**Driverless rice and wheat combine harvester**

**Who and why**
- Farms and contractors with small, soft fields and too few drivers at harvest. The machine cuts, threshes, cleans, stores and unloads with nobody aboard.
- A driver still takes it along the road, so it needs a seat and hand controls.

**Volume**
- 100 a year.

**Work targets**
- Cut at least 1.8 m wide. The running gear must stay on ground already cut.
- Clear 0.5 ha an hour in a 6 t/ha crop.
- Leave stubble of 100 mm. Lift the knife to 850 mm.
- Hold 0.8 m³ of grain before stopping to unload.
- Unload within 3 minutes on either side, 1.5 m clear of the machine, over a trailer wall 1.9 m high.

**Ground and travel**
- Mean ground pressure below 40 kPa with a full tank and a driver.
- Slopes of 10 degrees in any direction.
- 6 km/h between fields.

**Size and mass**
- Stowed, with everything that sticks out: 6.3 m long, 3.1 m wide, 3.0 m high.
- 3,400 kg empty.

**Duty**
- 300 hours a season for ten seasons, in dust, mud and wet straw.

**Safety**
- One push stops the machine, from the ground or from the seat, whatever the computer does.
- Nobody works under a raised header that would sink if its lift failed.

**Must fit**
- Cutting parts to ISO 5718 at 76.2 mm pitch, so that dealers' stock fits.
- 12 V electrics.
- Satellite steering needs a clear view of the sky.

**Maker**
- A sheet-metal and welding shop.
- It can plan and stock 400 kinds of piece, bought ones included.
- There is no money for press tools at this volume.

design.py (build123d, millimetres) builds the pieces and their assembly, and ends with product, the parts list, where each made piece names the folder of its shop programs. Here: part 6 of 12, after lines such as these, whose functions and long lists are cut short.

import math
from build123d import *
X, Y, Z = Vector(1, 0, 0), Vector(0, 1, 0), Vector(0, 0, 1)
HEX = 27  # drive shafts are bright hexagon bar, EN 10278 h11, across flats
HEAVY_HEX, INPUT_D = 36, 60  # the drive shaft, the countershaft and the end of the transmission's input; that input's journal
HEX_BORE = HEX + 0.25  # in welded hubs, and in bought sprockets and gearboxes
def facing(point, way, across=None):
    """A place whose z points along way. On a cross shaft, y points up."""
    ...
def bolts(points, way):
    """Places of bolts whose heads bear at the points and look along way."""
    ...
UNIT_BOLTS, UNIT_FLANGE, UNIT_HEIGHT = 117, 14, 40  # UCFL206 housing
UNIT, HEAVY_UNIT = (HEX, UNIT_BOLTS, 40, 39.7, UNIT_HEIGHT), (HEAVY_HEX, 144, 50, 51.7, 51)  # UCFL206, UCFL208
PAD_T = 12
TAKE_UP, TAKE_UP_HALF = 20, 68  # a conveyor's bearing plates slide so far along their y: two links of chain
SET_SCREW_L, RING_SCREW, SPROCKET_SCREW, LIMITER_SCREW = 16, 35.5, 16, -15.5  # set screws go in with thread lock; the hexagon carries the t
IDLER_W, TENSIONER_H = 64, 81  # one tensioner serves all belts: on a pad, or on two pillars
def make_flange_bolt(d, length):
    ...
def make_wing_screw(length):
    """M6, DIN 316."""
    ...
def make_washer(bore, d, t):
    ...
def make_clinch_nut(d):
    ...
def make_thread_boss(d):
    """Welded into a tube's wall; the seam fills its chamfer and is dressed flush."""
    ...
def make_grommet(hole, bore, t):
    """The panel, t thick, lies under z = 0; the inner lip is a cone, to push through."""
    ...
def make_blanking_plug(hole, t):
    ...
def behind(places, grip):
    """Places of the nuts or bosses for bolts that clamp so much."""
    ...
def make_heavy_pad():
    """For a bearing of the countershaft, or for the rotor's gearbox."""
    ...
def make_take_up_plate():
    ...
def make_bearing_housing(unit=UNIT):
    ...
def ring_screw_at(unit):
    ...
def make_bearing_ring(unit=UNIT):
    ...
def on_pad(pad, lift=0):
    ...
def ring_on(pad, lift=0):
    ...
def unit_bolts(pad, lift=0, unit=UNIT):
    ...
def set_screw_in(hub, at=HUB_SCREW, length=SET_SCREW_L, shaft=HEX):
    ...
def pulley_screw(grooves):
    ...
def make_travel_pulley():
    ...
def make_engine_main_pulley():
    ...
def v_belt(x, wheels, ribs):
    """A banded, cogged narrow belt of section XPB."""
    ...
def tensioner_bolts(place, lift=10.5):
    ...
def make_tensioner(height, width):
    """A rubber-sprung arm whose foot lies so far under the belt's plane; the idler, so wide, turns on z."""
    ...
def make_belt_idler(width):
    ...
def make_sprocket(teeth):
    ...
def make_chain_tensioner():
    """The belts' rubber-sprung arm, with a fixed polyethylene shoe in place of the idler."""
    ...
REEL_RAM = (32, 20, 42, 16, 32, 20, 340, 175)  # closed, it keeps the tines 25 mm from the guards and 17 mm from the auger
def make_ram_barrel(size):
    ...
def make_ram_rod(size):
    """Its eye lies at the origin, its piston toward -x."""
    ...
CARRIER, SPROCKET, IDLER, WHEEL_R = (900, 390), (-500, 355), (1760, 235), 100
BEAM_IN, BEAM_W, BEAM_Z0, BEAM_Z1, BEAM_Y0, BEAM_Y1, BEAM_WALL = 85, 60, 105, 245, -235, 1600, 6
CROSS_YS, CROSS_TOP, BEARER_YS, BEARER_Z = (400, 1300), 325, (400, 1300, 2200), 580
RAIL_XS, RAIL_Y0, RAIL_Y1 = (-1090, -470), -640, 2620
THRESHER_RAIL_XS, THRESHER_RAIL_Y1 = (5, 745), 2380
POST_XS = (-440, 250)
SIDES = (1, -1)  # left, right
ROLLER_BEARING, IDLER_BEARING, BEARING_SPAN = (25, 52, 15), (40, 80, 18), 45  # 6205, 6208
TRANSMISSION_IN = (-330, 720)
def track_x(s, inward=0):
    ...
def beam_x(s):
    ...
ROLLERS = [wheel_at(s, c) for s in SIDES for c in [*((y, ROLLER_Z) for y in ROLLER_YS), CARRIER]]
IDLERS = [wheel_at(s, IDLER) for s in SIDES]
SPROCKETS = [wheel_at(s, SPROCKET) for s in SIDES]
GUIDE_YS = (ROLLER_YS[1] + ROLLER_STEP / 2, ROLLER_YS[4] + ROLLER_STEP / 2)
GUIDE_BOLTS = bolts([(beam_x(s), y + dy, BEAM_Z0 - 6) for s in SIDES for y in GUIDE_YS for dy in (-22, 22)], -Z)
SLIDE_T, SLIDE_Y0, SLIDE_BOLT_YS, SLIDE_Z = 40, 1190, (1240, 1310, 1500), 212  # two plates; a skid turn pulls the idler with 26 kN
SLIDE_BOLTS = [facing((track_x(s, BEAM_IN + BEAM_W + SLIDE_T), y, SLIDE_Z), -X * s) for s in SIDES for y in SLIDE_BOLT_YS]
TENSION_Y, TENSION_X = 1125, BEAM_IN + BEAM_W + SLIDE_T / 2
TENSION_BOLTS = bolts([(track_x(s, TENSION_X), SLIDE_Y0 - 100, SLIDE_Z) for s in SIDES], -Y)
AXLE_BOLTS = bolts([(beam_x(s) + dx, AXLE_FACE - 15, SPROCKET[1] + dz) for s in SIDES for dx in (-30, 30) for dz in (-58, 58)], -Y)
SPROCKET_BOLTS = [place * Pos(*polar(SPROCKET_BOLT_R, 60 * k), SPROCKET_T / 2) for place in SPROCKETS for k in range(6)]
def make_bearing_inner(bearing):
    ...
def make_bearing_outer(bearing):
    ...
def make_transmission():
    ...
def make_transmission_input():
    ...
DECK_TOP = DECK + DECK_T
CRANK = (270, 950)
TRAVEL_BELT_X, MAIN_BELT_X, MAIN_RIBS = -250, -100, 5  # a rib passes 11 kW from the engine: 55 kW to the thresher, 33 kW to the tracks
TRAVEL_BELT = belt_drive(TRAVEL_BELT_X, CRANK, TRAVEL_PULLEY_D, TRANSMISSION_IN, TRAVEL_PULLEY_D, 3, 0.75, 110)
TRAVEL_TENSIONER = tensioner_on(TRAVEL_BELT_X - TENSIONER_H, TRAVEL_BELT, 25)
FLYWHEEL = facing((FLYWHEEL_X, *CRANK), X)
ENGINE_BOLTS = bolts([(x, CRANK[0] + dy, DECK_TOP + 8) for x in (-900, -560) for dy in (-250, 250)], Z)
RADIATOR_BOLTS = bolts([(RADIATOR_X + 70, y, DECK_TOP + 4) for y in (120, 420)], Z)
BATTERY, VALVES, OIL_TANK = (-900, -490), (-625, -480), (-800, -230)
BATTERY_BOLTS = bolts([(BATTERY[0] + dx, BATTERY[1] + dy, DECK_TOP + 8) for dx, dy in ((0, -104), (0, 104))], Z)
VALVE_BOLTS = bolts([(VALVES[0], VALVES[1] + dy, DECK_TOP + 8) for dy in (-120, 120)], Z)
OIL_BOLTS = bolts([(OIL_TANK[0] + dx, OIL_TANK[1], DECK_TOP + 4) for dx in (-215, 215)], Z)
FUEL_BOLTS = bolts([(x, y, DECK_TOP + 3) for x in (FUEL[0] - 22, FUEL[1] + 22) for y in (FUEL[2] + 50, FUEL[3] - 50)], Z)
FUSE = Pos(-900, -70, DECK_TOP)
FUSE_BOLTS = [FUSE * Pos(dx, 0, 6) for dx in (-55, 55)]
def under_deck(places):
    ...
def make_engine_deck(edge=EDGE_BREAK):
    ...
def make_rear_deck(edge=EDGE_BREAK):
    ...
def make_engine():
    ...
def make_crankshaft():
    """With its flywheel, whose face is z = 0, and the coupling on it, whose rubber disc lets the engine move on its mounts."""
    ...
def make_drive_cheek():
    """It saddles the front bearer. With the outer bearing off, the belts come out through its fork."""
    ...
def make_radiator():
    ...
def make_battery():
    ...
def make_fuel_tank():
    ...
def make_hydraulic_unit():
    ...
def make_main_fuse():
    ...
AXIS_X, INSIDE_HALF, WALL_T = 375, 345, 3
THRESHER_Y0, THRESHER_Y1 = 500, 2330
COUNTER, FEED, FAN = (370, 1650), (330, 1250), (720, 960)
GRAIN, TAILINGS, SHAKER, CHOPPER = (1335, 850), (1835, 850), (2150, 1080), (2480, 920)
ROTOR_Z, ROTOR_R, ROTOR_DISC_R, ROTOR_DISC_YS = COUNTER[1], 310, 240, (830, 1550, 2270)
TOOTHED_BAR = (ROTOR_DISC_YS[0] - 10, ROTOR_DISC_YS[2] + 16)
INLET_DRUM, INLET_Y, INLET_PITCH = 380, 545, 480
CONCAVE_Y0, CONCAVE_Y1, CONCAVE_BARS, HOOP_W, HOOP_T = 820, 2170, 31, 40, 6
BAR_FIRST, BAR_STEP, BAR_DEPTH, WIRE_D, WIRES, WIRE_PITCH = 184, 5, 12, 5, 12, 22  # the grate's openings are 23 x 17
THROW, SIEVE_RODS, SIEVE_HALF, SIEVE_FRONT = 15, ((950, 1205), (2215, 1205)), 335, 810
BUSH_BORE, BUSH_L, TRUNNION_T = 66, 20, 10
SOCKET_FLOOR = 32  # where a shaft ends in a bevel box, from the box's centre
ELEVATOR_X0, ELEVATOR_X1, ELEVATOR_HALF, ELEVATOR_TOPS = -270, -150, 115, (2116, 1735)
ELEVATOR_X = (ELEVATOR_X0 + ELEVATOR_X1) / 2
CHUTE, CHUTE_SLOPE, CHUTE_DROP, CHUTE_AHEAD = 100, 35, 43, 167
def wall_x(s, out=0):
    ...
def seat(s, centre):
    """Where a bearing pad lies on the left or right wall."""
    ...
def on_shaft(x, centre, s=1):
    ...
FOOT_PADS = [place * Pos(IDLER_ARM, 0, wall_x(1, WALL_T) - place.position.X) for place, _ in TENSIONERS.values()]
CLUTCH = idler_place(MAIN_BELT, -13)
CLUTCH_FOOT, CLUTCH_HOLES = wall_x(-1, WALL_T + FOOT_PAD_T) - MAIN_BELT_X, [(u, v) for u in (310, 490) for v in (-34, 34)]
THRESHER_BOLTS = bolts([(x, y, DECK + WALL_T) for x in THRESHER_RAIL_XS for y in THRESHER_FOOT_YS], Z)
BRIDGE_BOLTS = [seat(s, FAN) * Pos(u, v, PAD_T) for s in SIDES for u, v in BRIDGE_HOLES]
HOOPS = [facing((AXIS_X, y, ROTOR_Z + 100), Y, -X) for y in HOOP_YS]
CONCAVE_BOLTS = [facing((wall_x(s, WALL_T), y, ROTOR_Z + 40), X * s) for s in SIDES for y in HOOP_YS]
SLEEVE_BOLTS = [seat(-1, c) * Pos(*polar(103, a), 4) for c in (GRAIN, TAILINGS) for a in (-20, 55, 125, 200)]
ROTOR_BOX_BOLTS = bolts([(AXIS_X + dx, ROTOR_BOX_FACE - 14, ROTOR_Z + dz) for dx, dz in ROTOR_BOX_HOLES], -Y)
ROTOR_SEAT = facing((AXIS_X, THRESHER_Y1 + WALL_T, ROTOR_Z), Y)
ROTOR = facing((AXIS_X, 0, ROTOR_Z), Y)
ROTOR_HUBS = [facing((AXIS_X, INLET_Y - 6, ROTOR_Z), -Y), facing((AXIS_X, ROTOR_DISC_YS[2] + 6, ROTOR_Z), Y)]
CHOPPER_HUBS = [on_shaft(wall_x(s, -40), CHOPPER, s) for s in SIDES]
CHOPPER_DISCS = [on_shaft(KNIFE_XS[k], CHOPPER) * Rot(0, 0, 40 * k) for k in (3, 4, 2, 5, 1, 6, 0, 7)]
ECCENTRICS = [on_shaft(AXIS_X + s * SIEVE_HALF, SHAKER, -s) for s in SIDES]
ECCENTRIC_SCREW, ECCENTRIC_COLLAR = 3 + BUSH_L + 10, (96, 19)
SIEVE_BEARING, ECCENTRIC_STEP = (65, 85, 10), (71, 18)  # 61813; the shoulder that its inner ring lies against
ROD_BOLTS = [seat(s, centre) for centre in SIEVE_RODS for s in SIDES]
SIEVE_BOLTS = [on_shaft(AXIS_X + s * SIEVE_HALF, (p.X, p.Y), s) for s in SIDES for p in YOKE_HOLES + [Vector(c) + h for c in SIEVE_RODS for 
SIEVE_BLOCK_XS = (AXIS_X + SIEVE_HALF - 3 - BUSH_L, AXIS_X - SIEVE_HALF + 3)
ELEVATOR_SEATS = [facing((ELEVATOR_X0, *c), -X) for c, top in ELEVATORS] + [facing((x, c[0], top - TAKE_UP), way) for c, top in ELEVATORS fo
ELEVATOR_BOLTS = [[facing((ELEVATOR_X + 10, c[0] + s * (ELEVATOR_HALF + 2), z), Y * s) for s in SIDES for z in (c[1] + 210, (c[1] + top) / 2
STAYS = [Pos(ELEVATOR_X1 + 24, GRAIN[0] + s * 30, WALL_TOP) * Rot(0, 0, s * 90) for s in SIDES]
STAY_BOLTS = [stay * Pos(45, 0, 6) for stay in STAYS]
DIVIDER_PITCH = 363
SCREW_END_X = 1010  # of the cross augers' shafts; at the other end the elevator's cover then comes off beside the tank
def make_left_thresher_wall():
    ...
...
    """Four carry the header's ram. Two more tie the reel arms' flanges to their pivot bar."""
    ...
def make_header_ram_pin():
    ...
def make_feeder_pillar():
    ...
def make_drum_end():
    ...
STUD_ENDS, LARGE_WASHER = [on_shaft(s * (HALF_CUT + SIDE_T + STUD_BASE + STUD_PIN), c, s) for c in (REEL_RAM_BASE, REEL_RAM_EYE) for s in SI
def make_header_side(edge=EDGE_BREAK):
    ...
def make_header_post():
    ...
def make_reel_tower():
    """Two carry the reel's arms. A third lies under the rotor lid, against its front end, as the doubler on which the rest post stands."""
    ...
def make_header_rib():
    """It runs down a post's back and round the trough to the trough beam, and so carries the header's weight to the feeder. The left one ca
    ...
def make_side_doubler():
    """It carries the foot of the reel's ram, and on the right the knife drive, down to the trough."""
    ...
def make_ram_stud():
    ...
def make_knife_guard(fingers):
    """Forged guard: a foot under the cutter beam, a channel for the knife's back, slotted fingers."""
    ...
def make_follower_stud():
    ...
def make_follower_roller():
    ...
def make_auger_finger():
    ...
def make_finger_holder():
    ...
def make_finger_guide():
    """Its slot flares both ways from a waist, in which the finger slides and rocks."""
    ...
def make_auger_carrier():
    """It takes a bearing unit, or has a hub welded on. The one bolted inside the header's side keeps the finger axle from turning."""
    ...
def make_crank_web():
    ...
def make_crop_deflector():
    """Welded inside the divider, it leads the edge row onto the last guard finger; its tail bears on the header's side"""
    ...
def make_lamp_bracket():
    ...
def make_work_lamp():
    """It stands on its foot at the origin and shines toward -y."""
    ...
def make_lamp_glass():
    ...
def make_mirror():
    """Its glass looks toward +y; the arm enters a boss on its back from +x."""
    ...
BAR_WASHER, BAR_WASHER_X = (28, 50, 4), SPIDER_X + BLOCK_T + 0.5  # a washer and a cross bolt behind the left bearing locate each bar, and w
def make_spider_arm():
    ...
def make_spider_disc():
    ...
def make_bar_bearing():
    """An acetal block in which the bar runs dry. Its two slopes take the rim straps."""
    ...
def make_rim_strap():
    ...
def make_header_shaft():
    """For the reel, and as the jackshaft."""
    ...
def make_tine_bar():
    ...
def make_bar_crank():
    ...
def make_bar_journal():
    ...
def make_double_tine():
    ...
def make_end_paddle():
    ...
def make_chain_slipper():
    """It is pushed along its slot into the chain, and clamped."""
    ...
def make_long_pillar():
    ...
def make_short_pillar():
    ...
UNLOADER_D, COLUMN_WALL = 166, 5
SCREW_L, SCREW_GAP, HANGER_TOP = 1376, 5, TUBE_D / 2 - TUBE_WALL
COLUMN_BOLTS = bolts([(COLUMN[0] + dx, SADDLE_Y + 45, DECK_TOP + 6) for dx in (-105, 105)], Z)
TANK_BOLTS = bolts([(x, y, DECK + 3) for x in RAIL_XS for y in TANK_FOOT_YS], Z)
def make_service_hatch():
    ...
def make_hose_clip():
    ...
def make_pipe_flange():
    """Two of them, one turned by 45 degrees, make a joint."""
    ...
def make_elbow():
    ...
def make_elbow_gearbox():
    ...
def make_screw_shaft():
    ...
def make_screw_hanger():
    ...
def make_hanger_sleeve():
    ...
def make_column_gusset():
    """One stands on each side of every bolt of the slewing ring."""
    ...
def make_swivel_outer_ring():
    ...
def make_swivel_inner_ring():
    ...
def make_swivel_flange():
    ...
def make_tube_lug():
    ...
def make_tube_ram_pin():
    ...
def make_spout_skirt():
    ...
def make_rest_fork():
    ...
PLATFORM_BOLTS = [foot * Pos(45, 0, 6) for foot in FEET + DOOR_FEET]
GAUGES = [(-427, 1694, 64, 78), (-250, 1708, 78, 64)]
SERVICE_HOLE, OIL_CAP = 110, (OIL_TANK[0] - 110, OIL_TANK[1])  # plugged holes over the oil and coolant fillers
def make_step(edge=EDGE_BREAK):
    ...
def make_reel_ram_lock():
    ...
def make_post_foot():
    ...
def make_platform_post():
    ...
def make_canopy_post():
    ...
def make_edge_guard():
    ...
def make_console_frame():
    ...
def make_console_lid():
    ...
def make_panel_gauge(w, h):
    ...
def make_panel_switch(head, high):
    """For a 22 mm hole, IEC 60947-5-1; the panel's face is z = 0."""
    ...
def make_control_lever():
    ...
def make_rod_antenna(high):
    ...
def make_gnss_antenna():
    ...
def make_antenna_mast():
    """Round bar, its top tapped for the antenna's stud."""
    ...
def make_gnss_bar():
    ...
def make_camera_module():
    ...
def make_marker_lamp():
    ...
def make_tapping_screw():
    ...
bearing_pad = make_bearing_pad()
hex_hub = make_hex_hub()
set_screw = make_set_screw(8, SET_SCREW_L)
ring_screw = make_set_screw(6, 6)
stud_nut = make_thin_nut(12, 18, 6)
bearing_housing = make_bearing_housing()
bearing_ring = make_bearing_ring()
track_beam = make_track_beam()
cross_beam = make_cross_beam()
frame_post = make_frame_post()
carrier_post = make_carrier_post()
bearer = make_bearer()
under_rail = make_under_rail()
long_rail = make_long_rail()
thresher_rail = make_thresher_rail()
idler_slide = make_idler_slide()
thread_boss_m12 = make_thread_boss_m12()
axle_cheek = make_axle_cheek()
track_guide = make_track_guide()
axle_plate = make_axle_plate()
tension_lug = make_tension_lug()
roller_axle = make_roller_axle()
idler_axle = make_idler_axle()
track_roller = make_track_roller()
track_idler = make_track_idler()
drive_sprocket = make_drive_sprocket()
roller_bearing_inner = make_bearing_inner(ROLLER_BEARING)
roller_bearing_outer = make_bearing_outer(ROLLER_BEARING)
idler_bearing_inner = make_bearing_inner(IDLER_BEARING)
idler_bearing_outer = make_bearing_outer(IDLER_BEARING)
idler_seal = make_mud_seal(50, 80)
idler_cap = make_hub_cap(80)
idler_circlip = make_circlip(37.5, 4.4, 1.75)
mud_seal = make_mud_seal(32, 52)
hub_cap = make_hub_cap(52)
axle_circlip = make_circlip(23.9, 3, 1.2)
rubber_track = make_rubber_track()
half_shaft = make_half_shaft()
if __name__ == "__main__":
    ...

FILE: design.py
    thread_boss_m8 = make_thread_boss(8)
    clinch_nut_m8 = make_clinch_nut(8)
    bolt_m12x100 = make_flange_bolt(12, 100)
    bolt_m12x40 = make_flange_bolt(12, 40)
    bolt_m12x25 = make_flange_bolt(12, 25)
    bolt_m8x20 = make_flange_bolt(8, 20)
    work_lamp = make_work_lamp()
    lamp_glass = make_lamp_glass()
    piece_mirror = make_mirror()
    grommet = make_grommet(20, 15, 2)
    edge_guard = make_edge_guard()
    concave_hoop = make_concave_hoop()
    concave_bar = make_concave_bar()
    fan_star = make_fan_star()
    fan_blade = make_fan_blade()
    piece_rotor_disc = make_rotor_disc()
    sieve_side = make_sieve_side()
    sleeve_flange = make_sleeve_flange()
    guide_vane = make_guide_vane()
    chopper_knife = make_chopper_knife()
    toothed_bar = make_toothed_bar()
    fan_bridge = make_fan_bridge()
    rotor_tube = make_rotor_tube()
    auger_sleeve = make_auger_sleeve()
    sieve_rod = make_sieve_rod()
    hood_pillar = make_hood_pillar()
    inlet_flight = make_inlet_flight()
    pivot_cheek = make_pivot_cheek()
    elevator_hood = make_elevator_hood()
    head_roof = make_head_roof()
    head_front = make_head_front()
    foot_pad = make_foot_pad()
    sieve_guide = make_sieve_guide()
    sieve_yoke = make_sieve_yoke()
    pivot_bush = make_pivot_bush()
    trunnion = make_trunnion()
    sieve_eccentric = make_sieve_eccentric()
    clinch_nut_m6 = make_clinch_nut(6)
    bolt_m6x20 = make_flange_bolt(6, 20)
    cross_auger_flighting = make_screw_flighting(6)
    cross_shaft = make_cross_shaft()
    bolt_m6x12 = make_flange_bolt(6, 12)
    short_shaft = make_short_shaft()
    sprocket_13 = make_sprocket(13)
    feeder_side = make_feeder_side()
    feeder_pillar = make_feeder_pillar()
    long_pillar = make_long_pillar()
    drum_end = make_drum_end()
    header_ram_pin = make_header_ram_pin()
    tube_ram_pin = make_tube_ram_pin()
    sprocket_27 = make_sprocket(27)
    header_side = make_header_side()
    side_doubler = make_side_doubler()
    chain_slipper = make_chain_slipper()
    reel_tower = make_reel_tower()
    lamp_bracket = make_lamp_bracket()
    auger_finger = make_auger_finger()
    header_post = make_header_post()
    ram_stud = make_ram_stud()
    knife_guard = make_knife_guard(2)
    spider_arm = make_spider_arm()
    piece_spider_disc = make_spider_disc()
    rim_strap = make_rim_strap()
    bar_crank = make_bar_crank()
    bar_bearing = make_bar_bearing()
    end_paddle = make_end_paddle()
    tine_bar = make_tine_bar()
    bar_journal = make_bar_journal()
    double_tine = make_double_tine()
    follower_stud = make_follower_stud()
    follower_roller = make_follower_roller()
    bolt_m8x35 = make_flange_bolt(8, 35)
    bolt_m6x35 = make_flange_bolt(6, 35)
    reel_ram_barrel = make_ram_barrel(REEL_RAM)
    reel_ram_rod = make_ram_rod(REEL_RAM)
    lid_hatch = make_lid_hatch()
    rest_fork = make_rest_fork()
    lid_end = make_lid_end()
    hood_side = make_hood_side()
    stop_button = make_panel_switch(40, 40)
    gnss_antenna = make_gnss_antenna()
    swivel_flange = make_swivel_flange()
    tube_lug = make_tube_lug()
    pipe_flange = make_pipe_flange()
    elbow = make_elbow()
    spout_skirt = make_spout_skirt()
    elbow_gearbox = make_elbow_gearbox()
    elbow_gearbox_shaft = make_mitre_shaft()
    swivel_outer_ring = make_swivel_outer_ring()
    swivel_inner_ring = make_swivel_inner_ring()
    post_foot = make_post_foot()
    platform_post = make_platform_post()
    canopy_post = make_canopy_post()
    camera_module = make_camera_module()
    tapping_screw = make_tapping_screw()
    sieve_bearing_inner = make_bearing_inner(SIEVE_BEARING)
    sieve_bearing_outer = make_bearing_outer(SIEVE_BEARING)
    concave_wire = make_concave_wire()
    chopper_disc = make_chopper_disc()
    take_up_plate = make_take_up_plate()
    boot_door = make_boot_door()
    heavy_pad = make_heavy_pad()
    heavy_housing = make_bearing_housing(HEAVY_UNIT)
    heavy_ring = make_bearing_ring(HEAVY_UNIT)
    skirt_stay = make_skirt_stay()
    bar_washer = make_washer(*BAR_WASHER)
    auger_carrier = make_auger_carrier()
    finger_holder = make_finger_holder()
    finger_guide = make_finger_guide()
    screw_shaft = make_screw_shaft()
    screw_hanger = make_screw_hanger()
    hanger_sleeve = make_hanger_sleeve()
    column_gusset = make_column_gusset()
    blanking_plug = make_blanking_plug(SERVICE_HOLE, 4)
    header_rib = make_header_rib()
    crank_web = make_crank_web()
    travel_pulley = make_travel_pulley()
    belt_tensioner = make_tensioner(TENSIONER_H, IDLER_W)
    belt_idler = make_belt_idler(IDLER_W)
    short_pillar = make_short_pillar()
    inlet_cheek = make_inlet_cheek()
    elevator_divider = make_elevator_divider()
    single_flight = make_screw_flighting(1, d=UNLOADER_D)
    side_skirt = make_side_skirt()
    console_frame = make_console_frame()
    console_lid = make_console_lid()
    radio_antenna = make_rod_antenna(265)
    mobile_antenna = make_rod_antenna(140)
    large_grommet = make_grommet(40, 32, 2)
    marker_lamp = make_marker_lamp()
    hose_clip = make_hose_clip()
    chain_tensioner = make_chain_tensioner()
    sieve_flashing = make_sieve_flashing()
    wing_screw = make_wing_screw(12)
    reel_ram_lock = make_reel_ram_lock()
    switch_panel = make_panel_gauge(*GAUGES[0][2:])
    large_washer = make_washer(*LARGE_WASHER)
    header_ram_lug = make_header_ram_lug()
    header_shaft = make_header_shaft()
    service_hatch = make_service_hatch()
    gnss_bar = make_gnss_bar()
    control_lever = make_control_lever()
    drive_cheek = make_drive_cheek()
    crop_deflector = make_crop_deflector()
    straw_chute = make_straw_chute()
    step = make_step()
    antenna_mast = make_antenna_mast()

    assembly = Compound(children=[
        Pos(beam_x(1), 0, 0) * track_beam,  # Track beam-1
        Pos(0, CROSS_YS[0], 0) * cross_beam,  # Cross beam-1
        Pos(beam_x(-1), 0, 0) * track_beam,  # Track beam-2
        Pos(0, CROSS_YS[1], 0) * cross_beam,  # Cross beam-2
        *[Pos(x, y, 0) * frame_post for x in POST_XS for y in CROSS_YS],  # Frame post
        *[Pos(0, y, 0) * bearer for y in CROSS_YS],  # Bearer
        *[Pos(x, 0, 0) * long_rail for x in RAIL_XS],  # Long rail
        *[Pos(x, 0, 0) * thresher_rail for x in THRESHER_RAIL_XS],  # Thresher rail
        Pos(0, BEARER_YS[2], 0) * bearer,  # Bearer-3
        *[Pos(x, y, 0) * under_rail for x in RAIL_XS for y in BEARER_YS[1:]],  # Under rail
        *[facing((beam_x(s), y, SLIDE_Z), X) * thread_boss_m12 for s in SIDES for y in SLIDE_BOLT_YS],  # Thread boss M12
        *[Pos(beam_x(s), CARRIER[0], 0) * carrier_post for s in SIDES],  # Carrier post
        *[Pos(beam_x(s) + dx, 0, 0) * axle_cheek for s in SIDES for dx in (-13, 13)],  # Axle cheek
        *[Pos(beam_x(s), 0, 0) * axle_plate for s in SIDES],  # Axle plate
        *[Pos(track_x(s, TENSION_X), 0, 0) * tension_lug for s in SIDES],  # Tension lug
        *[place * roller_axle for place in ROLLERS],  # Roller axle
        *[place * thread_boss_m8 for place in behind(GUIDE_BOLTS, 6) + behind(THRESHER_BOLTS + TANK_BOLTS, 3)],  # Thread boss M8
        Location() * make_engine_deck(),  # Engine deck-1
        *[place * Pos(0, 0, BEAM_W / 2) * thread_boss_m12 for place in under_deck(ENGINE_BOLTS)],  # Thread boss M12

        *[place * clinch_nut_m8 for place in under_deck(RADIATOR_BOLTS + BATTERY_BOLTS + VALVE_BOLTS + OIL_BOLTS + FUSE_BOLTS + PLATFORM_BOLTS)],  # Clinch nut M8
        Location() * make_rear_deck(),  # Rear deck-1
        *[place * clinch_nut_m8 for place in under_deck(FUEL_BOLTS + COLUMN_BOLTS)],  # Clinch nut M8
        *[facing((x, RAM_BASE[0], CROSS_TOP), X) * header_ram_lug for x in RAM_LUG_XS],  # Header ram lug
        Location() * make_transmission(),  # Transmission-1
        SPROCKETS[0] * half_shaft,  # Half shaft-1
        SPROCKETS[1] * half_shaft,  # Half shaft-2
        facing((-300, *TRANSMISSION_IN), X) * make_transmission_input(),  # Transmission input-1
        *[place * bolt_m12x40 for place in AXLE_BOLTS],  # Bolt M12x40
        *[Pos(track_x(1, TENSION_X + s * SLIDE_T / 4), 0, 0) * idler_slide for s in SIDES],  # Idler slide
        IDLERS[0] * idler_axle,  # Idler axle-1
        *[Pos(track_x(-1, TENSION_X + s * SLIDE_T / 4), 0, 0) * idler_slide for s in SIDES],  # Idler slide
        IDLERS[1] * idler_axle,  # Idler axle-2
        *[place * bolt_m12x100 for place in SLIDE_BOLTS],  # Bolt M12x100
        *[place * stud_nut for place in bolts([(track_x(s, TENSION_X), TENSION_Y, SLIDE_Z) for s in SIDES], -Y)],  # Stud nut
        *[place * bolt_m12x100 for place in TENSION_BOLTS],  # Bolt M12x100
        ROLLERS[0] * track_roller,  # Track roller-1
        ROLLERS[0] * Pos(0, 0, BEARING_SPAN - ROLLER_BEARING[2]) * roller_bearing_outer,  # Roller bearing outer-1
        ROLLERS[0] * Pos(0, 0, BEARING_SPAN - ROLLER_BEARING[2]) * roller_bearing_inner,  # Roller bearing inner-1
        ROLLERS[0] * Pos(0, 0, -BEARING_SPAN) * roller_bearing_outer,  # Roller bearing outer-2
        ROLLERS[0] * Pos(0, 0, -BEARING_SPAN) * roller_bearing_inner,  # Roller bearing inner-2
        ROLLERS[0] * Pos(0, 0, -55) * mud_seal,  # Mud seal-1
        ROLLERS[1] * track_roller,  # Track roller-2
        ROLLERS[1] * Pos(0, 0, BEARING_SPAN - ROLLER_BEARING[2]) * roller_bearing_outer,  # Roller bearing outer-3
        ROLLERS[1] * Pos(0, 0, BEARING_SPAN - ROLLER_BEARING[2]) * roller_bearing_inner,  # Roller bearing inner-3
        ROLLERS[1] * Pos(0, 0, -BEARING_SPAN) * roller_bearing_outer,  # Roller bearing outer-4
        ROLLERS[1] * Pos(0, 0, -BEARING_SPAN) * roller_bearing_inner,  # Roller bearing inner-4
        ROLLERS[1] * Pos(0, 0, -55) * mud_seal,  # Mud seal-2
        ROLLERS[2] * track_roller,  # Track roller-3
        ROLLERS[2] * Pos(0, 0, BEARING_SPAN - ROLLER_BEARING[2]) * roller_bearing_outer,  # Roller bearing outer-5
        ROLLERS[2] * Pos(0, 0, BEARING_SPAN - ROLLER_BEARING[2]) * roller_bearing_inner,  # Roller bearing inner-5
        ROLLERS[2] * Pos(0, 0, -BEARING_SPAN) * roller_bearing_outer,  # Roller bearing outer-6
        ROLLERS[2] * Pos(0, 0, -BEARING_SPAN) * roller_bearing_inner,  # Roller bearing inner-6
        ROLLERS[2] * Pos(0, 0, -55) * mud_seal,  # Mud seal-3
        ROLLERS[3] * track_roller,  # Track roller-4
        ROLLERS[3] * Pos(0, 0, BEARING_SPAN - ROLLER_BEARING[2]) * roller_bearing_outer,  # Roller bearing outer-7
        ROLLERS[3] * Pos(0, 0, BEARING_SPAN - ROLLER_BEARING[2]) * roller_bearing_inner,  # Roller bearing inner-7
        ROLLERS[3] * Pos(0, 0, -BEARING_SPAN) * roller_bearing_outer,  # Roller bearing outer-8
        ROLLERS[3] * Pos(0, 0, -BEARING_SPAN) * roller_bearing_inner,  # Roller bearing inner-8
        ROLLERS[3] * Pos(0, 0, -55) * mud_seal,  # Mud seal-4
        ROLLERS[4] * track_roller,  # Track roller-5
        ROLLERS[4] * Pos(0, 0, BEARING_SPAN - ROLLER_BEARING[2]) * roller_bearing_outer,  # Roller bearing outer-9
        ROLLERS[4] * Pos(0, 0, BEARING_SPAN - ROLLER_BEARING[2]) * roller_bearing_inner,  # Roller bearing inner-9
        ROLLERS[4] * Pos(0, 0, -BEARING_SPAN) * roller_bearing_outer,  # Roller bearing outer-10
        ROLLERS[4] * Pos(0, 0, -BEARING_SPAN) * roller_bearing_inner,  # Roller bearing inner-10
        ROLLERS[4] * Pos(0, 0, -55) * mud_seal,  # Mud seal-5
        ROLLERS[5] * track_roller,  # Track roller-6
        ROLLERS[5] * Pos(0, 0, BEARING_SPAN - ROLLER_BEARING[2]) * roller_bearing_outer,  # Roller bearing outer-11
        ROLLERS[5] * Pos(0, 0, BEARING_SPAN - ROLLER_BEARING[2]) * roller_bearing_inner,  # Roller bearing inner-11
        ROLLERS[5] * Pos(0, 0, -BEARING_SPAN) * roller_bearing_outer,  # Roller bearing outer-12
        ROLLERS[5] * Pos(0, 0, -BEARING_SPAN) * roller_bearing_inner,  # Roller bearing inner-12
        ROLLERS[5] * Pos(0, 0, -55) * mud_seal,  # Mud seal-6
        ROLLERS[6] * track_roller,  # Track roller-7
        ROLLERS[6] * Pos(0, 0, BEARING_SPAN - ROLLER_BEARING[2]) * roller_bearing_outer,  # Roller bearing outer-13
        ROLLERS[6] * Pos(0, 0, BEARING_SPAN - ROLLER_BEARING[2]) * roller_bearing_inner,  # Roller bearing inner-13
        ROLLERS[6] * Pos(0, 0, -BEARING_SPAN) * roller_bearing_outer,  # Roller bearing outer-14
        ROLLERS[6] * Pos(0, 0, -BEARING_SPAN) * roller_bearing_inner,  # Roller bearing inner-14
        ROLLERS[6] * Pos(0, 0, -55) * mud_seal,  # Mud seal-7
        ROLLERS[7] * track_roller,  # Track roller-8
        ROLLERS[7] * Pos(0, 0, BEARING_SPAN - ROLLER_BEARING[2]) * roller_bearing_outer,  # Roller bearing outer-15
        ROLLERS[7] * Pos(0, 0, BEARING_SPAN - ROLLER_BEARING[2]) * roller_bearing_inner,  # Roller bearing inner-15
        ROLLERS[7] * Pos(0, 0, -BEARING_SPAN) * roller_bearing_outer,  # Roller bearing outer-16
        ROLLERS[7] * Pos(0, 0, -BEARING_SPAN) * roller_bearing_inner,  # Roller bearing inner-16
        ROLLERS[7] * Pos(0, 0, -55) * mud_seal,  # Mud seal-8
        ROLLERS[8] * track_roller,  # Track roller-9
        ROLLERS[8] * Pos(0, 0, BEARING_SPAN - ROLLER_BEARING[2]) * roller_bearing_outer,  # Roller bearing outer-17
        ROLLERS[8] * Pos(0, 0, BEARING_SPAN - ROLLER_BEARING[2]) * roller_bearing_inner,  # Roller bearing inner-17
        ROLLERS[8] * Pos(0, 0, -BEARING_SPAN) * roller_bearing_outer,  # Roller bearing outer-18
        ROLLERS[8] * Pos(0, 0, -BEARING_SPAN) * roller_bearing_inner,  # Roller bearing inner-18
        ROLLERS[8] * Pos(0, 0, -55) * mud_seal,  # Mud seal-9
        ROLLERS[9] * track_roller,  # Track roller-10
        ROLLERS[9] * Pos(0, 0, BEARING_SPAN - ROLLER_BEARING[2]) * roller_bearing_outer,  # Roller bearing outer-19
        ROLLERS[9] * Pos(0, 0, BEARING_SPAN - ROLLER_BEARING[2]) * roller_bearing_inner,  # Roller bearing inner-19
        ROLLERS[9] * Pos(0, 0, -BEARING_SPAN) * roller_bearing_outer,  # Roller bearing outer-20
        ROLLERS[9] * Pos(0, 0, -BEARING_SPAN) * roller_bearing_inner,  # Roller bearing inner-20
        ROLLERS[9] * Pos(0, 0, -55) * mud_seal,  # Mud seal-10
        ROLLERS[10] * track_roller,  # Track roller-11
        ROLLERS[10] * Pos(0, 0, BEARING_SPAN - ROLLER_BEARING[2]) * roller_bearing_outer,  # Roller bearing outer-21
        ROLLERS[10] * Pos(0, 0, BEARING_SPAN - ROLLER_BEARING[2]) * roller_bearing_inner,  # Roller bearing inner-21
        ROLLERS[10] * Pos(0, 0, -BEARING_SPAN) * roller_bearing_outer,  # Roller bearing outer-22
        ROLLERS[10] * Pos(0, 0, -BEARING_SPAN) * roller_bearing_inner,  # Roller bearing inner-22
        ROLLERS[10] * Pos(0, 0, -55) * mud_seal,  # Mud seal-11
        ROLLERS[11] * track_roller,  # Track roller-12
        ROLLERS[11] * Pos(0, 0, BEARING_SPAN - ROLLER_BEARING[2]) * roller_bearing_outer,  # Roller bearing outer-23
        ROLLERS[11] * Pos(0, 0, BEARING_SPAN - ROLLER_BEARING[2]) * roller_bearing_inner,  # Roller bearing inner-23
        ROLLERS[11] * Pos(0, 0, -BEARING_SPAN) * roller_bearing_outer,  # Roller bearing outer-24
        ROLLERS[11] * Pos(0, 0, -BEARING_SPAN) * roller_bearing_inner,  # Roller bearing inner-24
        ROLLERS[11] * Pos(0, 0, -55) * mud_seal,  # Mud seal-12
        ROLLERS[12] * track_roller,  # Track roller-13
        ROLLERS[12] * Pos(0, 0, BEARING_SPAN - ROLLER_BEARING[2]) * roller_bearing_outer,  # Roller bearing outer-25
        ROLLERS[12] * Pos(0, 0, BEARING_SPAN - ROLLER_BEARING[2]) * roller_bearing_inner,  # Roller bearing inner-25
        ROLLERS[12] * Pos(0, 0, -BEARING_SPAN) * roller_bearing_outer,  # Roller bearing outer-26
        ROLLERS[12] * Pos(0, 0, -BEARING_SPAN) * roller_bearing_inner,  # Roller bearing inner-26
        ROLLERS[12] * Pos(0, 0, -55) * mud_seal,  # Mud seal-13
        ROLLERS[13] * track_roller,  # Track roller-14
        ROLLERS[13] * Pos(0, 0, BEARING_SPAN - ROLLER_BEARING[2]) * roller_bearing_outer,  # Roller bearing outer-27
        ROLLERS[13] * Pos(0, 0, BEARING_SPAN - ROLLER_BEARING[2]) * roller_bearing_inner,  # Roller bearing inner-27
        ROLLERS[13] * Pos(0, 0, -BEARING_SPAN) * roller_bearing_outer,  # Roller bearing outer-28
        ROLLERS[13] * Pos(0, 0, -BEARING_SPAN) * roller_bearing_inner,  # Roller bearing inner-28
        ROLLERS[13] * Pos(0, 0, -55) * mud_seal,  # Mud seal-14
        ROLLERS[14] * track_roller,  # Track roller-15
        ROLLERS[14] * Pos(0, 0, BEARING_SPAN - ROLLER_BEARING[2]) * roller_bearing_outer,  # Roller bearing outer-29
        ROLLERS[14] * Pos(0, 0, BEARING_SPAN - ROLLER_BEARING[2]) * roller_bearing_inner,  # Roller bearing inner-29
        ROLLERS[14] * Pos(0, 0, -BEARING_SPAN) * roller_bearing_outer,  # Roller bearing outer-30
        ROLLERS[14] * Pos(0, 0, -BEARING_SPAN) * roller_bearing_inner,  # Roller bearing inner-30
        ROLLERS[14] * Pos(0, 0, -55) * mud_seal,  # Mud seal-15
        ROLLERS[15] * track_roller,  # Track roller-16
        ROLLERS[15] * Pos(0, 0, BEARING_SPAN - ROLLER_BEARING[2]) * roller_bearing_outer,  # Roller bearing outer-31
        ROLLERS[15] * Pos(0, 0, BEARING_SPAN - ROLLER_BEARING[2]) * roller_bearing_inner,  # Roller bearing inner-31
        ROLLERS[15] * Pos(0, 0, -BEARING_SPAN) * roller_bearing_outer,  # Roller bearing outer-32
        ROLLERS[15] * Pos(0, 0, -BEARING_SPAN) * roller_bearing_inner,  # Roller bearing inner-32
        ROLLERS[15] * Pos(0, 0, -55) * mud_seal,  # Mud seal-16
        IDLERS[0] * track_idler,  # Track idler-1
        IDLERS[0] * Pos(0, 0, BEARING_SPAN - IDLER_BEARING[2]) * idler_bearing_outer,  # Idler bearing outer-1
        IDLERS[0] * Pos(0, 0, BEARING_SPAN - IDLER_BEARING[2]) * idler_bearing_inner,  # Idler bearing inner-1
        IDLERS[0] * Pos(0, 0, -BEARING_SPAN) * idler_bearing_outer,  # Idler bearing outer-2
        IDLERS[0] * Pos(0, 0, -BEARING_SPAN) * idler_bearing_inner,  # Idler bearing inner-2
        IDLERS[0] * Pos(0, 0, -55) * idler_seal,  # Idler seal-1
        IDLERS[1] * track_idler,  # Track idler-2
        IDLERS[1] * Pos(0, 0, BEARING_SPAN - IDLER_BEARING[2]) * idler_bearing_outer,  # Idler bearing outer-3
        IDLERS[1] * Pos(0, 0, BEARING_SPAN - IDLER_BEARING[2]) * idler_bearing_inner,  # Idler bearing inner-3
        IDLERS[1] * Pos(0, 0, -BEARING_SPAN) * idler_bearing_outer,  # Idler bearing outer-4
        IDLERS[1] * Pos(0, 0, -BEARING_SPAN) * idler_bearing_inner,  # Idler bearing inner-4
        IDLERS[1] * Pos(0, 0, -55) * idler_seal,  # Idler seal-2
        *[place * Pos(0, 0, BEARING_SPAN) * axle_circlip for place in ROLLERS],  # Axle circlip
        *[place * Pos(0, 0, 49) * hub_cap for place in ROLLERS],  # Hub cap
        *[place * Pos(0, 0, BEARING_SPAN) * idler_circlip for place in IDLERS],  # Idler circlip
        *[place * Pos(0, 0, 49) * idler_cap for place in IDLERS],  # Idler cap
        *[Pos(track_x(s), y, 0) * Rot(0, 0, 90 - 90 * s) * track_guide for s in SIDES for y in GUIDE_YS],  # Track guide
        *[place * bolt_m8x20 for place in GUIDE_BOLTS],  # Bolt M8x20
        *[place * drive_sprocket for place in SPROCKETS],  # Drive sprocket
        *[place * bolt_m12x40 for place in SPROCKET_BOLTS],  # Bolt M12x40
        *[Pos(track_x(s), 0, 0) * rubber_track for s in SIDES],  # Rubber track
        Location() * make_engine(),  # Engine-1
        FLYWHEEL * make_crankshaft(),  # Crankshaft-1
        *[place * bolt_m12x25 for place in ENGINE_BOLTS],  # Bolt M12x25
        Location() * make_radiator(),  # Radiator-1
        *[place * bolt_m8x20 for place in RADIATOR_BOLTS],  # Bolt M8x20
        Pos(*BATTERY, DECK_TOP) * make_battery(),  # Battery-1
        Location() * make_hydraulic_unit(),  # Hydraulic unit-1
        FUSE * make_main_fuse(),  # Main fuse-1
        *[place * bolt_m8x20 for place in BATTERY_BOLTS + VALVE_BOLTS + OIL_BOLTS + FUSE_BOLTS],  # Bolt M8x20
        on_shaft(TRAVEL_BELT_X, TRANSMISSION_IN) * travel_pulley,  # Travel pulley-1
        set_screw_in(on_shaft(TRAVEL_BELT_X, TRANSMISSION_IN), pulley_screw(3), shaft=HEAVY_HEX) * set_screw,  # Set screw-1
        on_shaft(TRAVEL_BELT_X, CRANK) * travel_pulley,  # Travel pulley-2
        set_screw_in(on_shaft(TRAVEL_BELT_X, CRANK), pulley_screw(3), shaft=HEAVY_HEX) * set_screw,  # Set screw-2
        on_shaft(MAIN_BELT_X, CRANK) * Rot(180, 0, 0) * make_engine_main_pulley(),  # Engine main pulley-1
        set_screw_in(on_shaft(MAIN_BELT_X, CRANK) * Rot(180, 0, 0), pulley_screw(MAIN_RIBS), shaft=HEAVY_HEX) * set_screw,  # Set screw-3
        TRAVEL_TENSIONER * belt_tensioner,  # Belt tensioner-1
        TRAVEL_TENSIONER * belt_idler,  # Belt idler-1
        *[place * bolt_m8x20 for place in tensioner_bolts(TRAVEL_TENSIONER)],  # Bolt M8x20
        Location() * v_belt(*TRAVEL_BELT),  # Travel belt-1
        Location() * make_fuel_tank(),  # Fuel tank-1
        *[place * bolt_m8x20 for place in FUEL_BOLTS],  # Bolt M8x20
        Location() * make_right_thresher_wall(),  # Right thresher wall-1
        *[place * clinch_nut_m6 for place in behind(BRIDGE_BOLTS[4:], PAD_T + WALL_T) + behind(SLEEVE_BOLTS, 4 + WALL_T) + WALL_TOP_NUTS[1]],  # Clinch nut M6
        Location() * make_thresher_front_wall(),  # Thresher front wall-1
        Location() * make_thresher_rear_wall(),  # Thresher rear wall-1
        Location() * make_inlet_ramp(),  # Inlet ramp-1
        Location() * make_fan_scroll(),  # Fan scroll-1
        Location() * make_grain_trough(),  # Grain trough-1
        Location() * make_tailings_trough(),  # Tailings trough-1
        Location() * make_chopper_floor(),  # Chopper floor-1
        Location() * make_chopper_comb(),  # Chopper comb-1
        Location() * make_left_thresher_wall(),  # Left thresher wall-1
        *[place * clinch_nut_m6 for place in behind(BRIDGE_BOLTS[:4], PAD_T + WALL_T) + WALL_TOP_NUTS[0]],  # Clinch nut M6
        facing((AXIS_X, THRESHER_Y0 - WALL_T, ROTOR_Z), -Y) * heavy_pad,  # Heavy pad-1
        *[Pos(x, 0, 0) * pivot_cheek for x in (FEEDER_X0 - BUSH_L - 2 - PAD_T, FEEDER_X1 + BUSH_L + 2)],  # Pivot cheek
        Location() * make_pivot_tie(),  # Pivot tie-1
        *[place * foot_pad for place in FOOT_PADS],  # Foot pad
        *[CLUTCH * Pos(u, 0, CLUTCH_FOOT) * foot_pad for u, _ in CLUTCH_HOLES[::2]],  # Foot pad
        *[seat(s, c) * bearing_pad for s in SIDES for c in (FEED, SHAKER, CHOPPER)],  # Bearing pad
        *[seat(s, COUNTER) * heavy_pad for s in SIDES],  # Heavy pad
        *[place * bearing_pad for place in [seat(1, GRAIN), seat(1, TAILINGS), ROTOR_SEAT]],  # Bearing pad
        *[Plane((wall_x(1, WALL_T) - CROSS_TOP, y, WAIST), Z, X).location * frame_post for y in RAIL_ARM_YS],  # Frame post
        Location() * make_cover_rail(),  # Cover rail-1
        *[place * thread_boss_m8 for place in behind(WHITE_BOLTS + SKIRT_BOLTS, COVER_T)],  # Thread boss M8
        *[place * hood_pillar for place in HOOD_PILLARS[:2]],  # Hood pillar
        *[place * long_pillar for place in HOOD_PILLARS[2:]],  # Long pillar
        on_shaft(-30, FAN) * cross_shaft,  # Cross shaft-1
        *[on_shaft(x, FAN) * fan_star for x in (AXIS_X - 250, AXIS_X, AXIS_X + 250)],  # Fan star
        *[on_shaft(AXIS_X, FAN) * Rot(0, 0, 90 * k) * fan_blade for k in range(4)],  # Fan blade
        *[seat(s, FAN) * fan_bridge for s in SIDES],  # Fan bridge
        *[place * bolt_m6x20 for place in BRIDGE_BOLTS],  # Bolt M6x20
        on_pad(seat(1, FAN)) * bearing_housing,  # Bearing housing-1
        ring_on(seat(1, FAN)) * bearing_ring,  # Bearing ring-1
        *[place * bolt_m12x25 for place in unit_bolts(seat(1, FAN))],  # Bolt M12x25
        set_screw_in(ring_on(seat(1, FAN)), RING_SCREW, 6) * ring_screw,  # Ring screw-1
        on_pad(seat(-1, FAN)) * bearing_housing,  # Bearing housing-2
        ring_on(seat(-1, FAN)) * bearing_ring,  # Bearing ring-2
        *[place * bolt_m12x25 for place in unit_bolts(seat(-1, FAN))],  # Bolt M12x25
        set_screw_in(ring_on(seat(-1, FAN)), RING_SCREW, 6) * ring_screw,  # Ring screw-2
        on_shaft(SCREW_END_X - SCREW_L, GRAIN) * screw_shaft,  # Screw shaft-1
        on_shaft(-135, GRAIN) * cross_auger_flighting,  # Cross auger flighting-1
        on_pad(seat(1, GRAIN)) * bearing_housing,  # Bearing housing-3
        ring_on(seat(1, GRAIN)) * bearing_ring,  # Bearing ring-3
        *[place * bolt_m12x25 for place in unit_bolts(seat(1, GRAIN))],  # Bolt M12x25
        set_screw_in(ring_on(seat(1, GRAIN)), RING_SCREW, 6) * ring_screw,  # Ring screw-3
        on_shaft(SCREW_END_X - SCREW_L, TAILINGS) * screw_shaft,  # Screw shaft-2
        on_shaft(-135, TAILINGS) * cross_auger_flighting,  # Cross auger flighting-2
        on_pad(seat(1, TAILINGS)) * bearing_housing,  # Bearing housing-4
        ring_on(seat(1, TAILINGS)) * bearing_ring,  # Bearing ring-4
        *[place * bolt_m12x25 for place in unit_bolts(seat(1, TAILINGS))],  # Bolt M12x25
        set_screw_in(ring_on(seat(1, TAILINGS)), RING_SCREW, 6) * ring_screw,  # Ring screw-4
        Location() * make_upper_sieve(),  # Upper sieve-1
        *[Pos(AXIS_X + s * (SIEVE_HALF - 1.5), 0, 0) * sieve_side for s in SIDES],  # Sieve side
        Location() * make_lower_sieve(),  # Lower sieve-1
        *[Pos(x, 0, 0) * sieve_yoke for x in SIEVE_BLOCK_XS],  # Sieve yoke
        *[Pos(x, *centre) * sieve_guide for x in SIEVE_BLOCK_XS for centre in SIEVE_RODS],  # Sieve guide
        *[place * bolt_m6x20 for place in SIEVE_BOLTS],  # Bolt M6x20
        *[place * sieve_eccentric for place in ECCENTRICS],  # Sieve eccentric
        *[Pos(0, *centre) * sieve_rod for centre in SIEVE_RODS],  # Sieve rod
        *[place * bolt_m12x25 for place in ROD_BOLTS],  # Bolt M12x25
        on_shaft(-30, SHAKER) * make_shaker_shaft(),  # Shaker shaft-1
        *[set_screw_in(hub, ECCENTRIC_SCREW) * set_screw for hub in ECCENTRICS],  # Set screw
        on_pad(seat(1, SHAKER)) * bearing_housing,  # Bearing housing-5
        ring_on(seat(1, SHAKER)) * bearing_ring,  # Bearing ring-5
        *[place * bolt_m12x25 for place in unit_bolts(seat(1, SHAKER))],  # Bolt M12x25
        set_screw_in(ring_on(seat(1, SHAKER)), RING_SCREW, 6) * ring_screw,  # Ring screw-5
        on_pad(seat(-1, SHAKER)) * bearing_housing,  # Bearing housing-6
        ring_on(seat(-1, SHAKER)) * bearing_ring,  # Bearing ring-6
        *[place * bolt_m12x25 for place in unit_bolts(seat(-1, SHAKER))],  # Bolt M12x25
        set_screw_in(ring_on(seat(-1, SHAKER)), RING_SCREW, 6) * ring_screw,  # Ring screw-6
        Location() * make_chopper_tube(),  # Chopper tube-1
        *[place * chopper_disc for place in CHOPPER_DISCS],  # Chopper disc
        *[place * hex_hub for place in CHOPPER_HUBS],  # Hex hub
        on_shaft(-30, CHOPPER) * cross_shaft,  # Cross shaft-2
        *[set_screw_in(hub) * set_screw for hub in CHOPPER_HUBS],  # Set screw
        on_pad(seat(1, CHOPPER)) * bearing_housing,  # Bearing housing-7
        ring_on(seat(1, CHOPPER)) * bearing_ring,  # Bearing ring-7
        *[place * bolt_m12x25 for place in unit_bolts(seat(1, CHOPPER))],  # Bolt M12x25
        set_screw_in(ring_on(seat(1, CHOPPER)), RING_SCREW, 6) * ring_screw,  # Ring screw-7
        on_pad(seat(-1, CHOPPER)) * bearing_housing,  # Bearing housing-8
        ring_on(seat(-1, CHOPPER)) * bearing_ring,  # Bearing ring-8
        *[place * bolt_m12x25 for place in unit_bolts(seat(-1, CHOPPER))],  # Bolt M12x25
        set_screw_in(ring_on(seat(-1, CHOPPER)), RING_SCREW, 6) * ring_screw,  # Ring screw-8
        HOOPS[0] * concave_hoop,  # Concave hoop-1
        *[facing((AXIS_X, 0, ROTOR_Z), Y, -X) * Rot(0, 0, BAR_FIRST + BAR_STEP * k) * concave_bar for k in range(CONCAVE_BARS)],  # Concave bar
        *[place * concave_hoop for place in HOOPS[1:]],  # Concave hoop
        *[place * clinch_nut_m8 for place in behind(CONCAVE_BOLTS, WALL_T + HOOP_T)],  # Clinch nut M8
        *[place * bolt_m8x20 for place in CONCAVE_BOLTS],  # Bolt M8x20
        Location() * make_rotor_gearbox(),  # Rotor gearbox-1
        on_shaft(AXIS_X, COUNTER) * make_through_sleeve(180, HEAVY_HEX + HEX_BORE - HEX),  # Rotor gearbox input-1
        ROTOR * Pos(0, 0, COUNTER[0]) * make_socket_sleeve(23.1, SOCKET_FLOOR, 125),  # Rotor gearbox output-1
        *[place * bolt_m12x25 for place in ROTOR_BOX_BOLTS],  # Bolt M12x25
        ROTOR * Pos(0, 0, ROTOR_DISC_YS[0]) * piece_rotor_disc,  # Rotor disc-1
        ROTOR * Pos(0, 0, ROTOR_DISC_YS[0] + 6) * rotor_tube,  # Rotor tube-1
        ROTOR * Pos(0, 0, ROTOR_DISC_YS[1]) * piece_rotor_disc,  # Rotor disc-2
        ROTOR * Pos(0, 0, ROTOR_DISC_YS[1] + 6) * rotor_tube,  # Rotor tube-2
        ROTOR * Pos(0, 0, ROTOR_DISC_YS[2]) * piece_rotor_disc,  # Rotor disc-3
        *[ROTOR * Rot(0, 0, 60 * k) * Pos(0, 0, k % 2 * sum(TOOTHED_BAR)) * Rot(k % 2 * 180, 0, 0) * toothed_bar for k in range(6)],  # Toothed bar
        ROTOR * make_inlet_drum(),  # Inlet drum-1
        *[ROTOR * Pos(0, 0, INLET_Y + 15) * Rot(0, 0, a) * inlet_flight for a in (0, 180)],  # Inlet flight
        ROTOR * Pos(0, 0, INLET_Y - 6) * make_inlet_disc(),  # Inlet disc-1
        *[place * hex_hub for place in ROTOR_HUBS],  # Hex hub
        ROTOR * Pos(0, 0, COUNTER[0] + SOCKET_FLOOR) * make_rotor_shaft(),  # Rotor shaft-1
        *[set_screw_in(hub) * set_screw for hub in ROTOR_HUBS],  # Set screw
        on_pad(ROTOR_SEAT) * bearing_housing,  # Bearing housing-9
        ring_on(ROTOR_SEAT) * bearing_ring,  # Bearing ring-9
        *[place * bolt_m12x25 for place in unit_bolts(ROTOR_SEAT)],  # Bolt M12x25
        set_screw_in(ring_on(ROTOR_SEAT), RING_SCREW, 6) * ring_screw,  # Ring screw-9
        on_shaft(-172, COUNTER) * make_countershaft(),  # Countershaft-1
        on_pad(seat(1, COUNTER)) * heavy_housing,  # Heavy bearing housing-1
        ring_on(seat(1, COUNTER)) * heavy_ring,  # Heavy bearing ring-1
        *[place * bolt_m12x25 for place in unit_bolts(seat(1, COUNTER), unit=HEAVY_UNIT)],  # Bolt M12x25
        set_screw_in(ring_on(seat(1, COUNTER)), ring_screw_at(HEAVY_UNIT), 6, HEAVY_HEX) * ring_screw,  # Ring screw-10
        on_pad(seat(-1, COUNTER)) * heavy_housing,  # Heavy bearing housing-2
        ring_on(seat(-1, COUNTER)) * heavy_ring,  # Heavy bearing ring-2
        *[place * bolt_m12x25 for place in unit_bolts(seat(-1, COUNTER), unit=HEAVY_UNIT)],  # Bolt M12x25
        set_screw_in(ring_on(seat(-1, COUNTER)), ring_screw_at(HEAVY_UNIT), 6, HEAVY_HEX) * ring_screw,  # Ring screw-11
        Location() * make_grain_elevator_trunk(),  # Grain elevator trunk-1
        *[place * clinch_nut_m6 for place in behind(ELEVATOR_BOLTS[0], 5)],  # Clinch nut M6
        seat(-1, GRAIN) * auger_sleeve,  # Auger sleeve-1
        seat(-1, GRAIN) * sleeve_flange,  # Sleeve flange-1
        *[Pos(0, *GRAIN) * Pos(0, 0, DIVIDER_PITCH * k) * elevator_divider for k in range(3)],  # Elevator divider
        Pos(0, GRAIN[0], ELEVATOR_TOPS[0]) * elevator_hood,  # Elevator hood-1
        *[place * post_foot for place in STAYS],  # Post foot
        *[place * bolt_m6x12 for place in SLEEVE_BOLTS[0:4]],  # Bolt M6x12
        *[place * bolt_m8x20 for place in STAY_BOLTS],  # Bolt M8x20
        on_pad(ELEVATOR_SEATS[3]) * bearing_housing,  # Bearing housing-10
        ring_on(ELEVATOR_SEATS[3]) * bearing_ring,  # Bearing ring-10
        *[place * bolt_m12x25 for place in unit_bolts(ELEVATOR_SEATS[3])],  # Bolt M12x25
        on_shaft(ELEVATOR_X0 - PAD_T - UNIT_HEIGHT, (GRAIN[0], ELEVATOR_TOPS[0] - TAKE_UP)) * short_shaft,  # Short shaft-1
        on_shaft(ELEVATOR_X, GRAIN) * sprocket_13,  # Sprocket 13-1
        set_screw_in(ring_on(ELEVATOR_SEATS[3]), RING_SCREW, 6) * ring_screw,  # Ring screw-12
        set_screw_in(on_shaft(ELEVATOR_X, GRAIN), SPROCKET_SCREW) * set_screw,  # Set screw-10
        on_shaft(ELEVATOR_X, (GRAIN[0], ELEVATOR_TOPS[0] - TAKE_UP)) * sprocket_13,  # Sprocket 13-2
        set_screw_in(on_shaft(ELEVATOR_X, (GRAIN[0], ELEVATOR_TOPS[0] - TAKE_UP)), SPROCKET_SCREW) * set_screw,  # Set screw-11

        Location() * make_paddle_chain(0),  # Grain paddle chain-1
        Location() * make_grain_elevator_cover(),  # Grain elevator cover-1
        ELEVATOR_SEATS[0] * bearing_pad,  # Bearing pad-10
        HEADS[0] * head_roof,  # Head roof-1
        Pos(0, -CHUTE / 2 - 1.5, 0) * HEADS[0] * head_front,  # Head front-1
        chute_place(0, ELEVATOR_X0, -1) * make_grain_chute(),  # Grain chute-1
        *[place * bolt_m6x12 for place in ELEVATOR_BOLTS[0]],  # Bolt M6x12
        on_pad(ELEVATOR_SEATS[0]) * bearing_housing,  # Bearing housing-11
        ring_on(ELEVATOR_SEATS[0]) * bearing_ring,  # Bearing ring-11
        *[place * bolt_m12x25 for place in unit_bolts(ELEVATOR_SEATS[0])],  # Bolt M12x25
        set_screw_in(ring_on(ELEVATOR_SEATS[0]), RING_SCREW, 6) * ring_screw,  # Ring screw-13
        on_pad(ELEVATOR_SEATS[2]) * bearing_housing,  # Bearing housing-12
        ring_on(ELEVATOR_SEATS[2]) * bearing_ring,  # Bearing ring-12
        *[place * bolt_m12x25 for place in unit_bolts(ELEVATOR_SEATS[2])],  # Bolt M12x25
        set_screw_in(ring_on(ELEVATOR_SEATS[2]), RING_SCREW, 6) * ring_screw,  # Ring screw-14
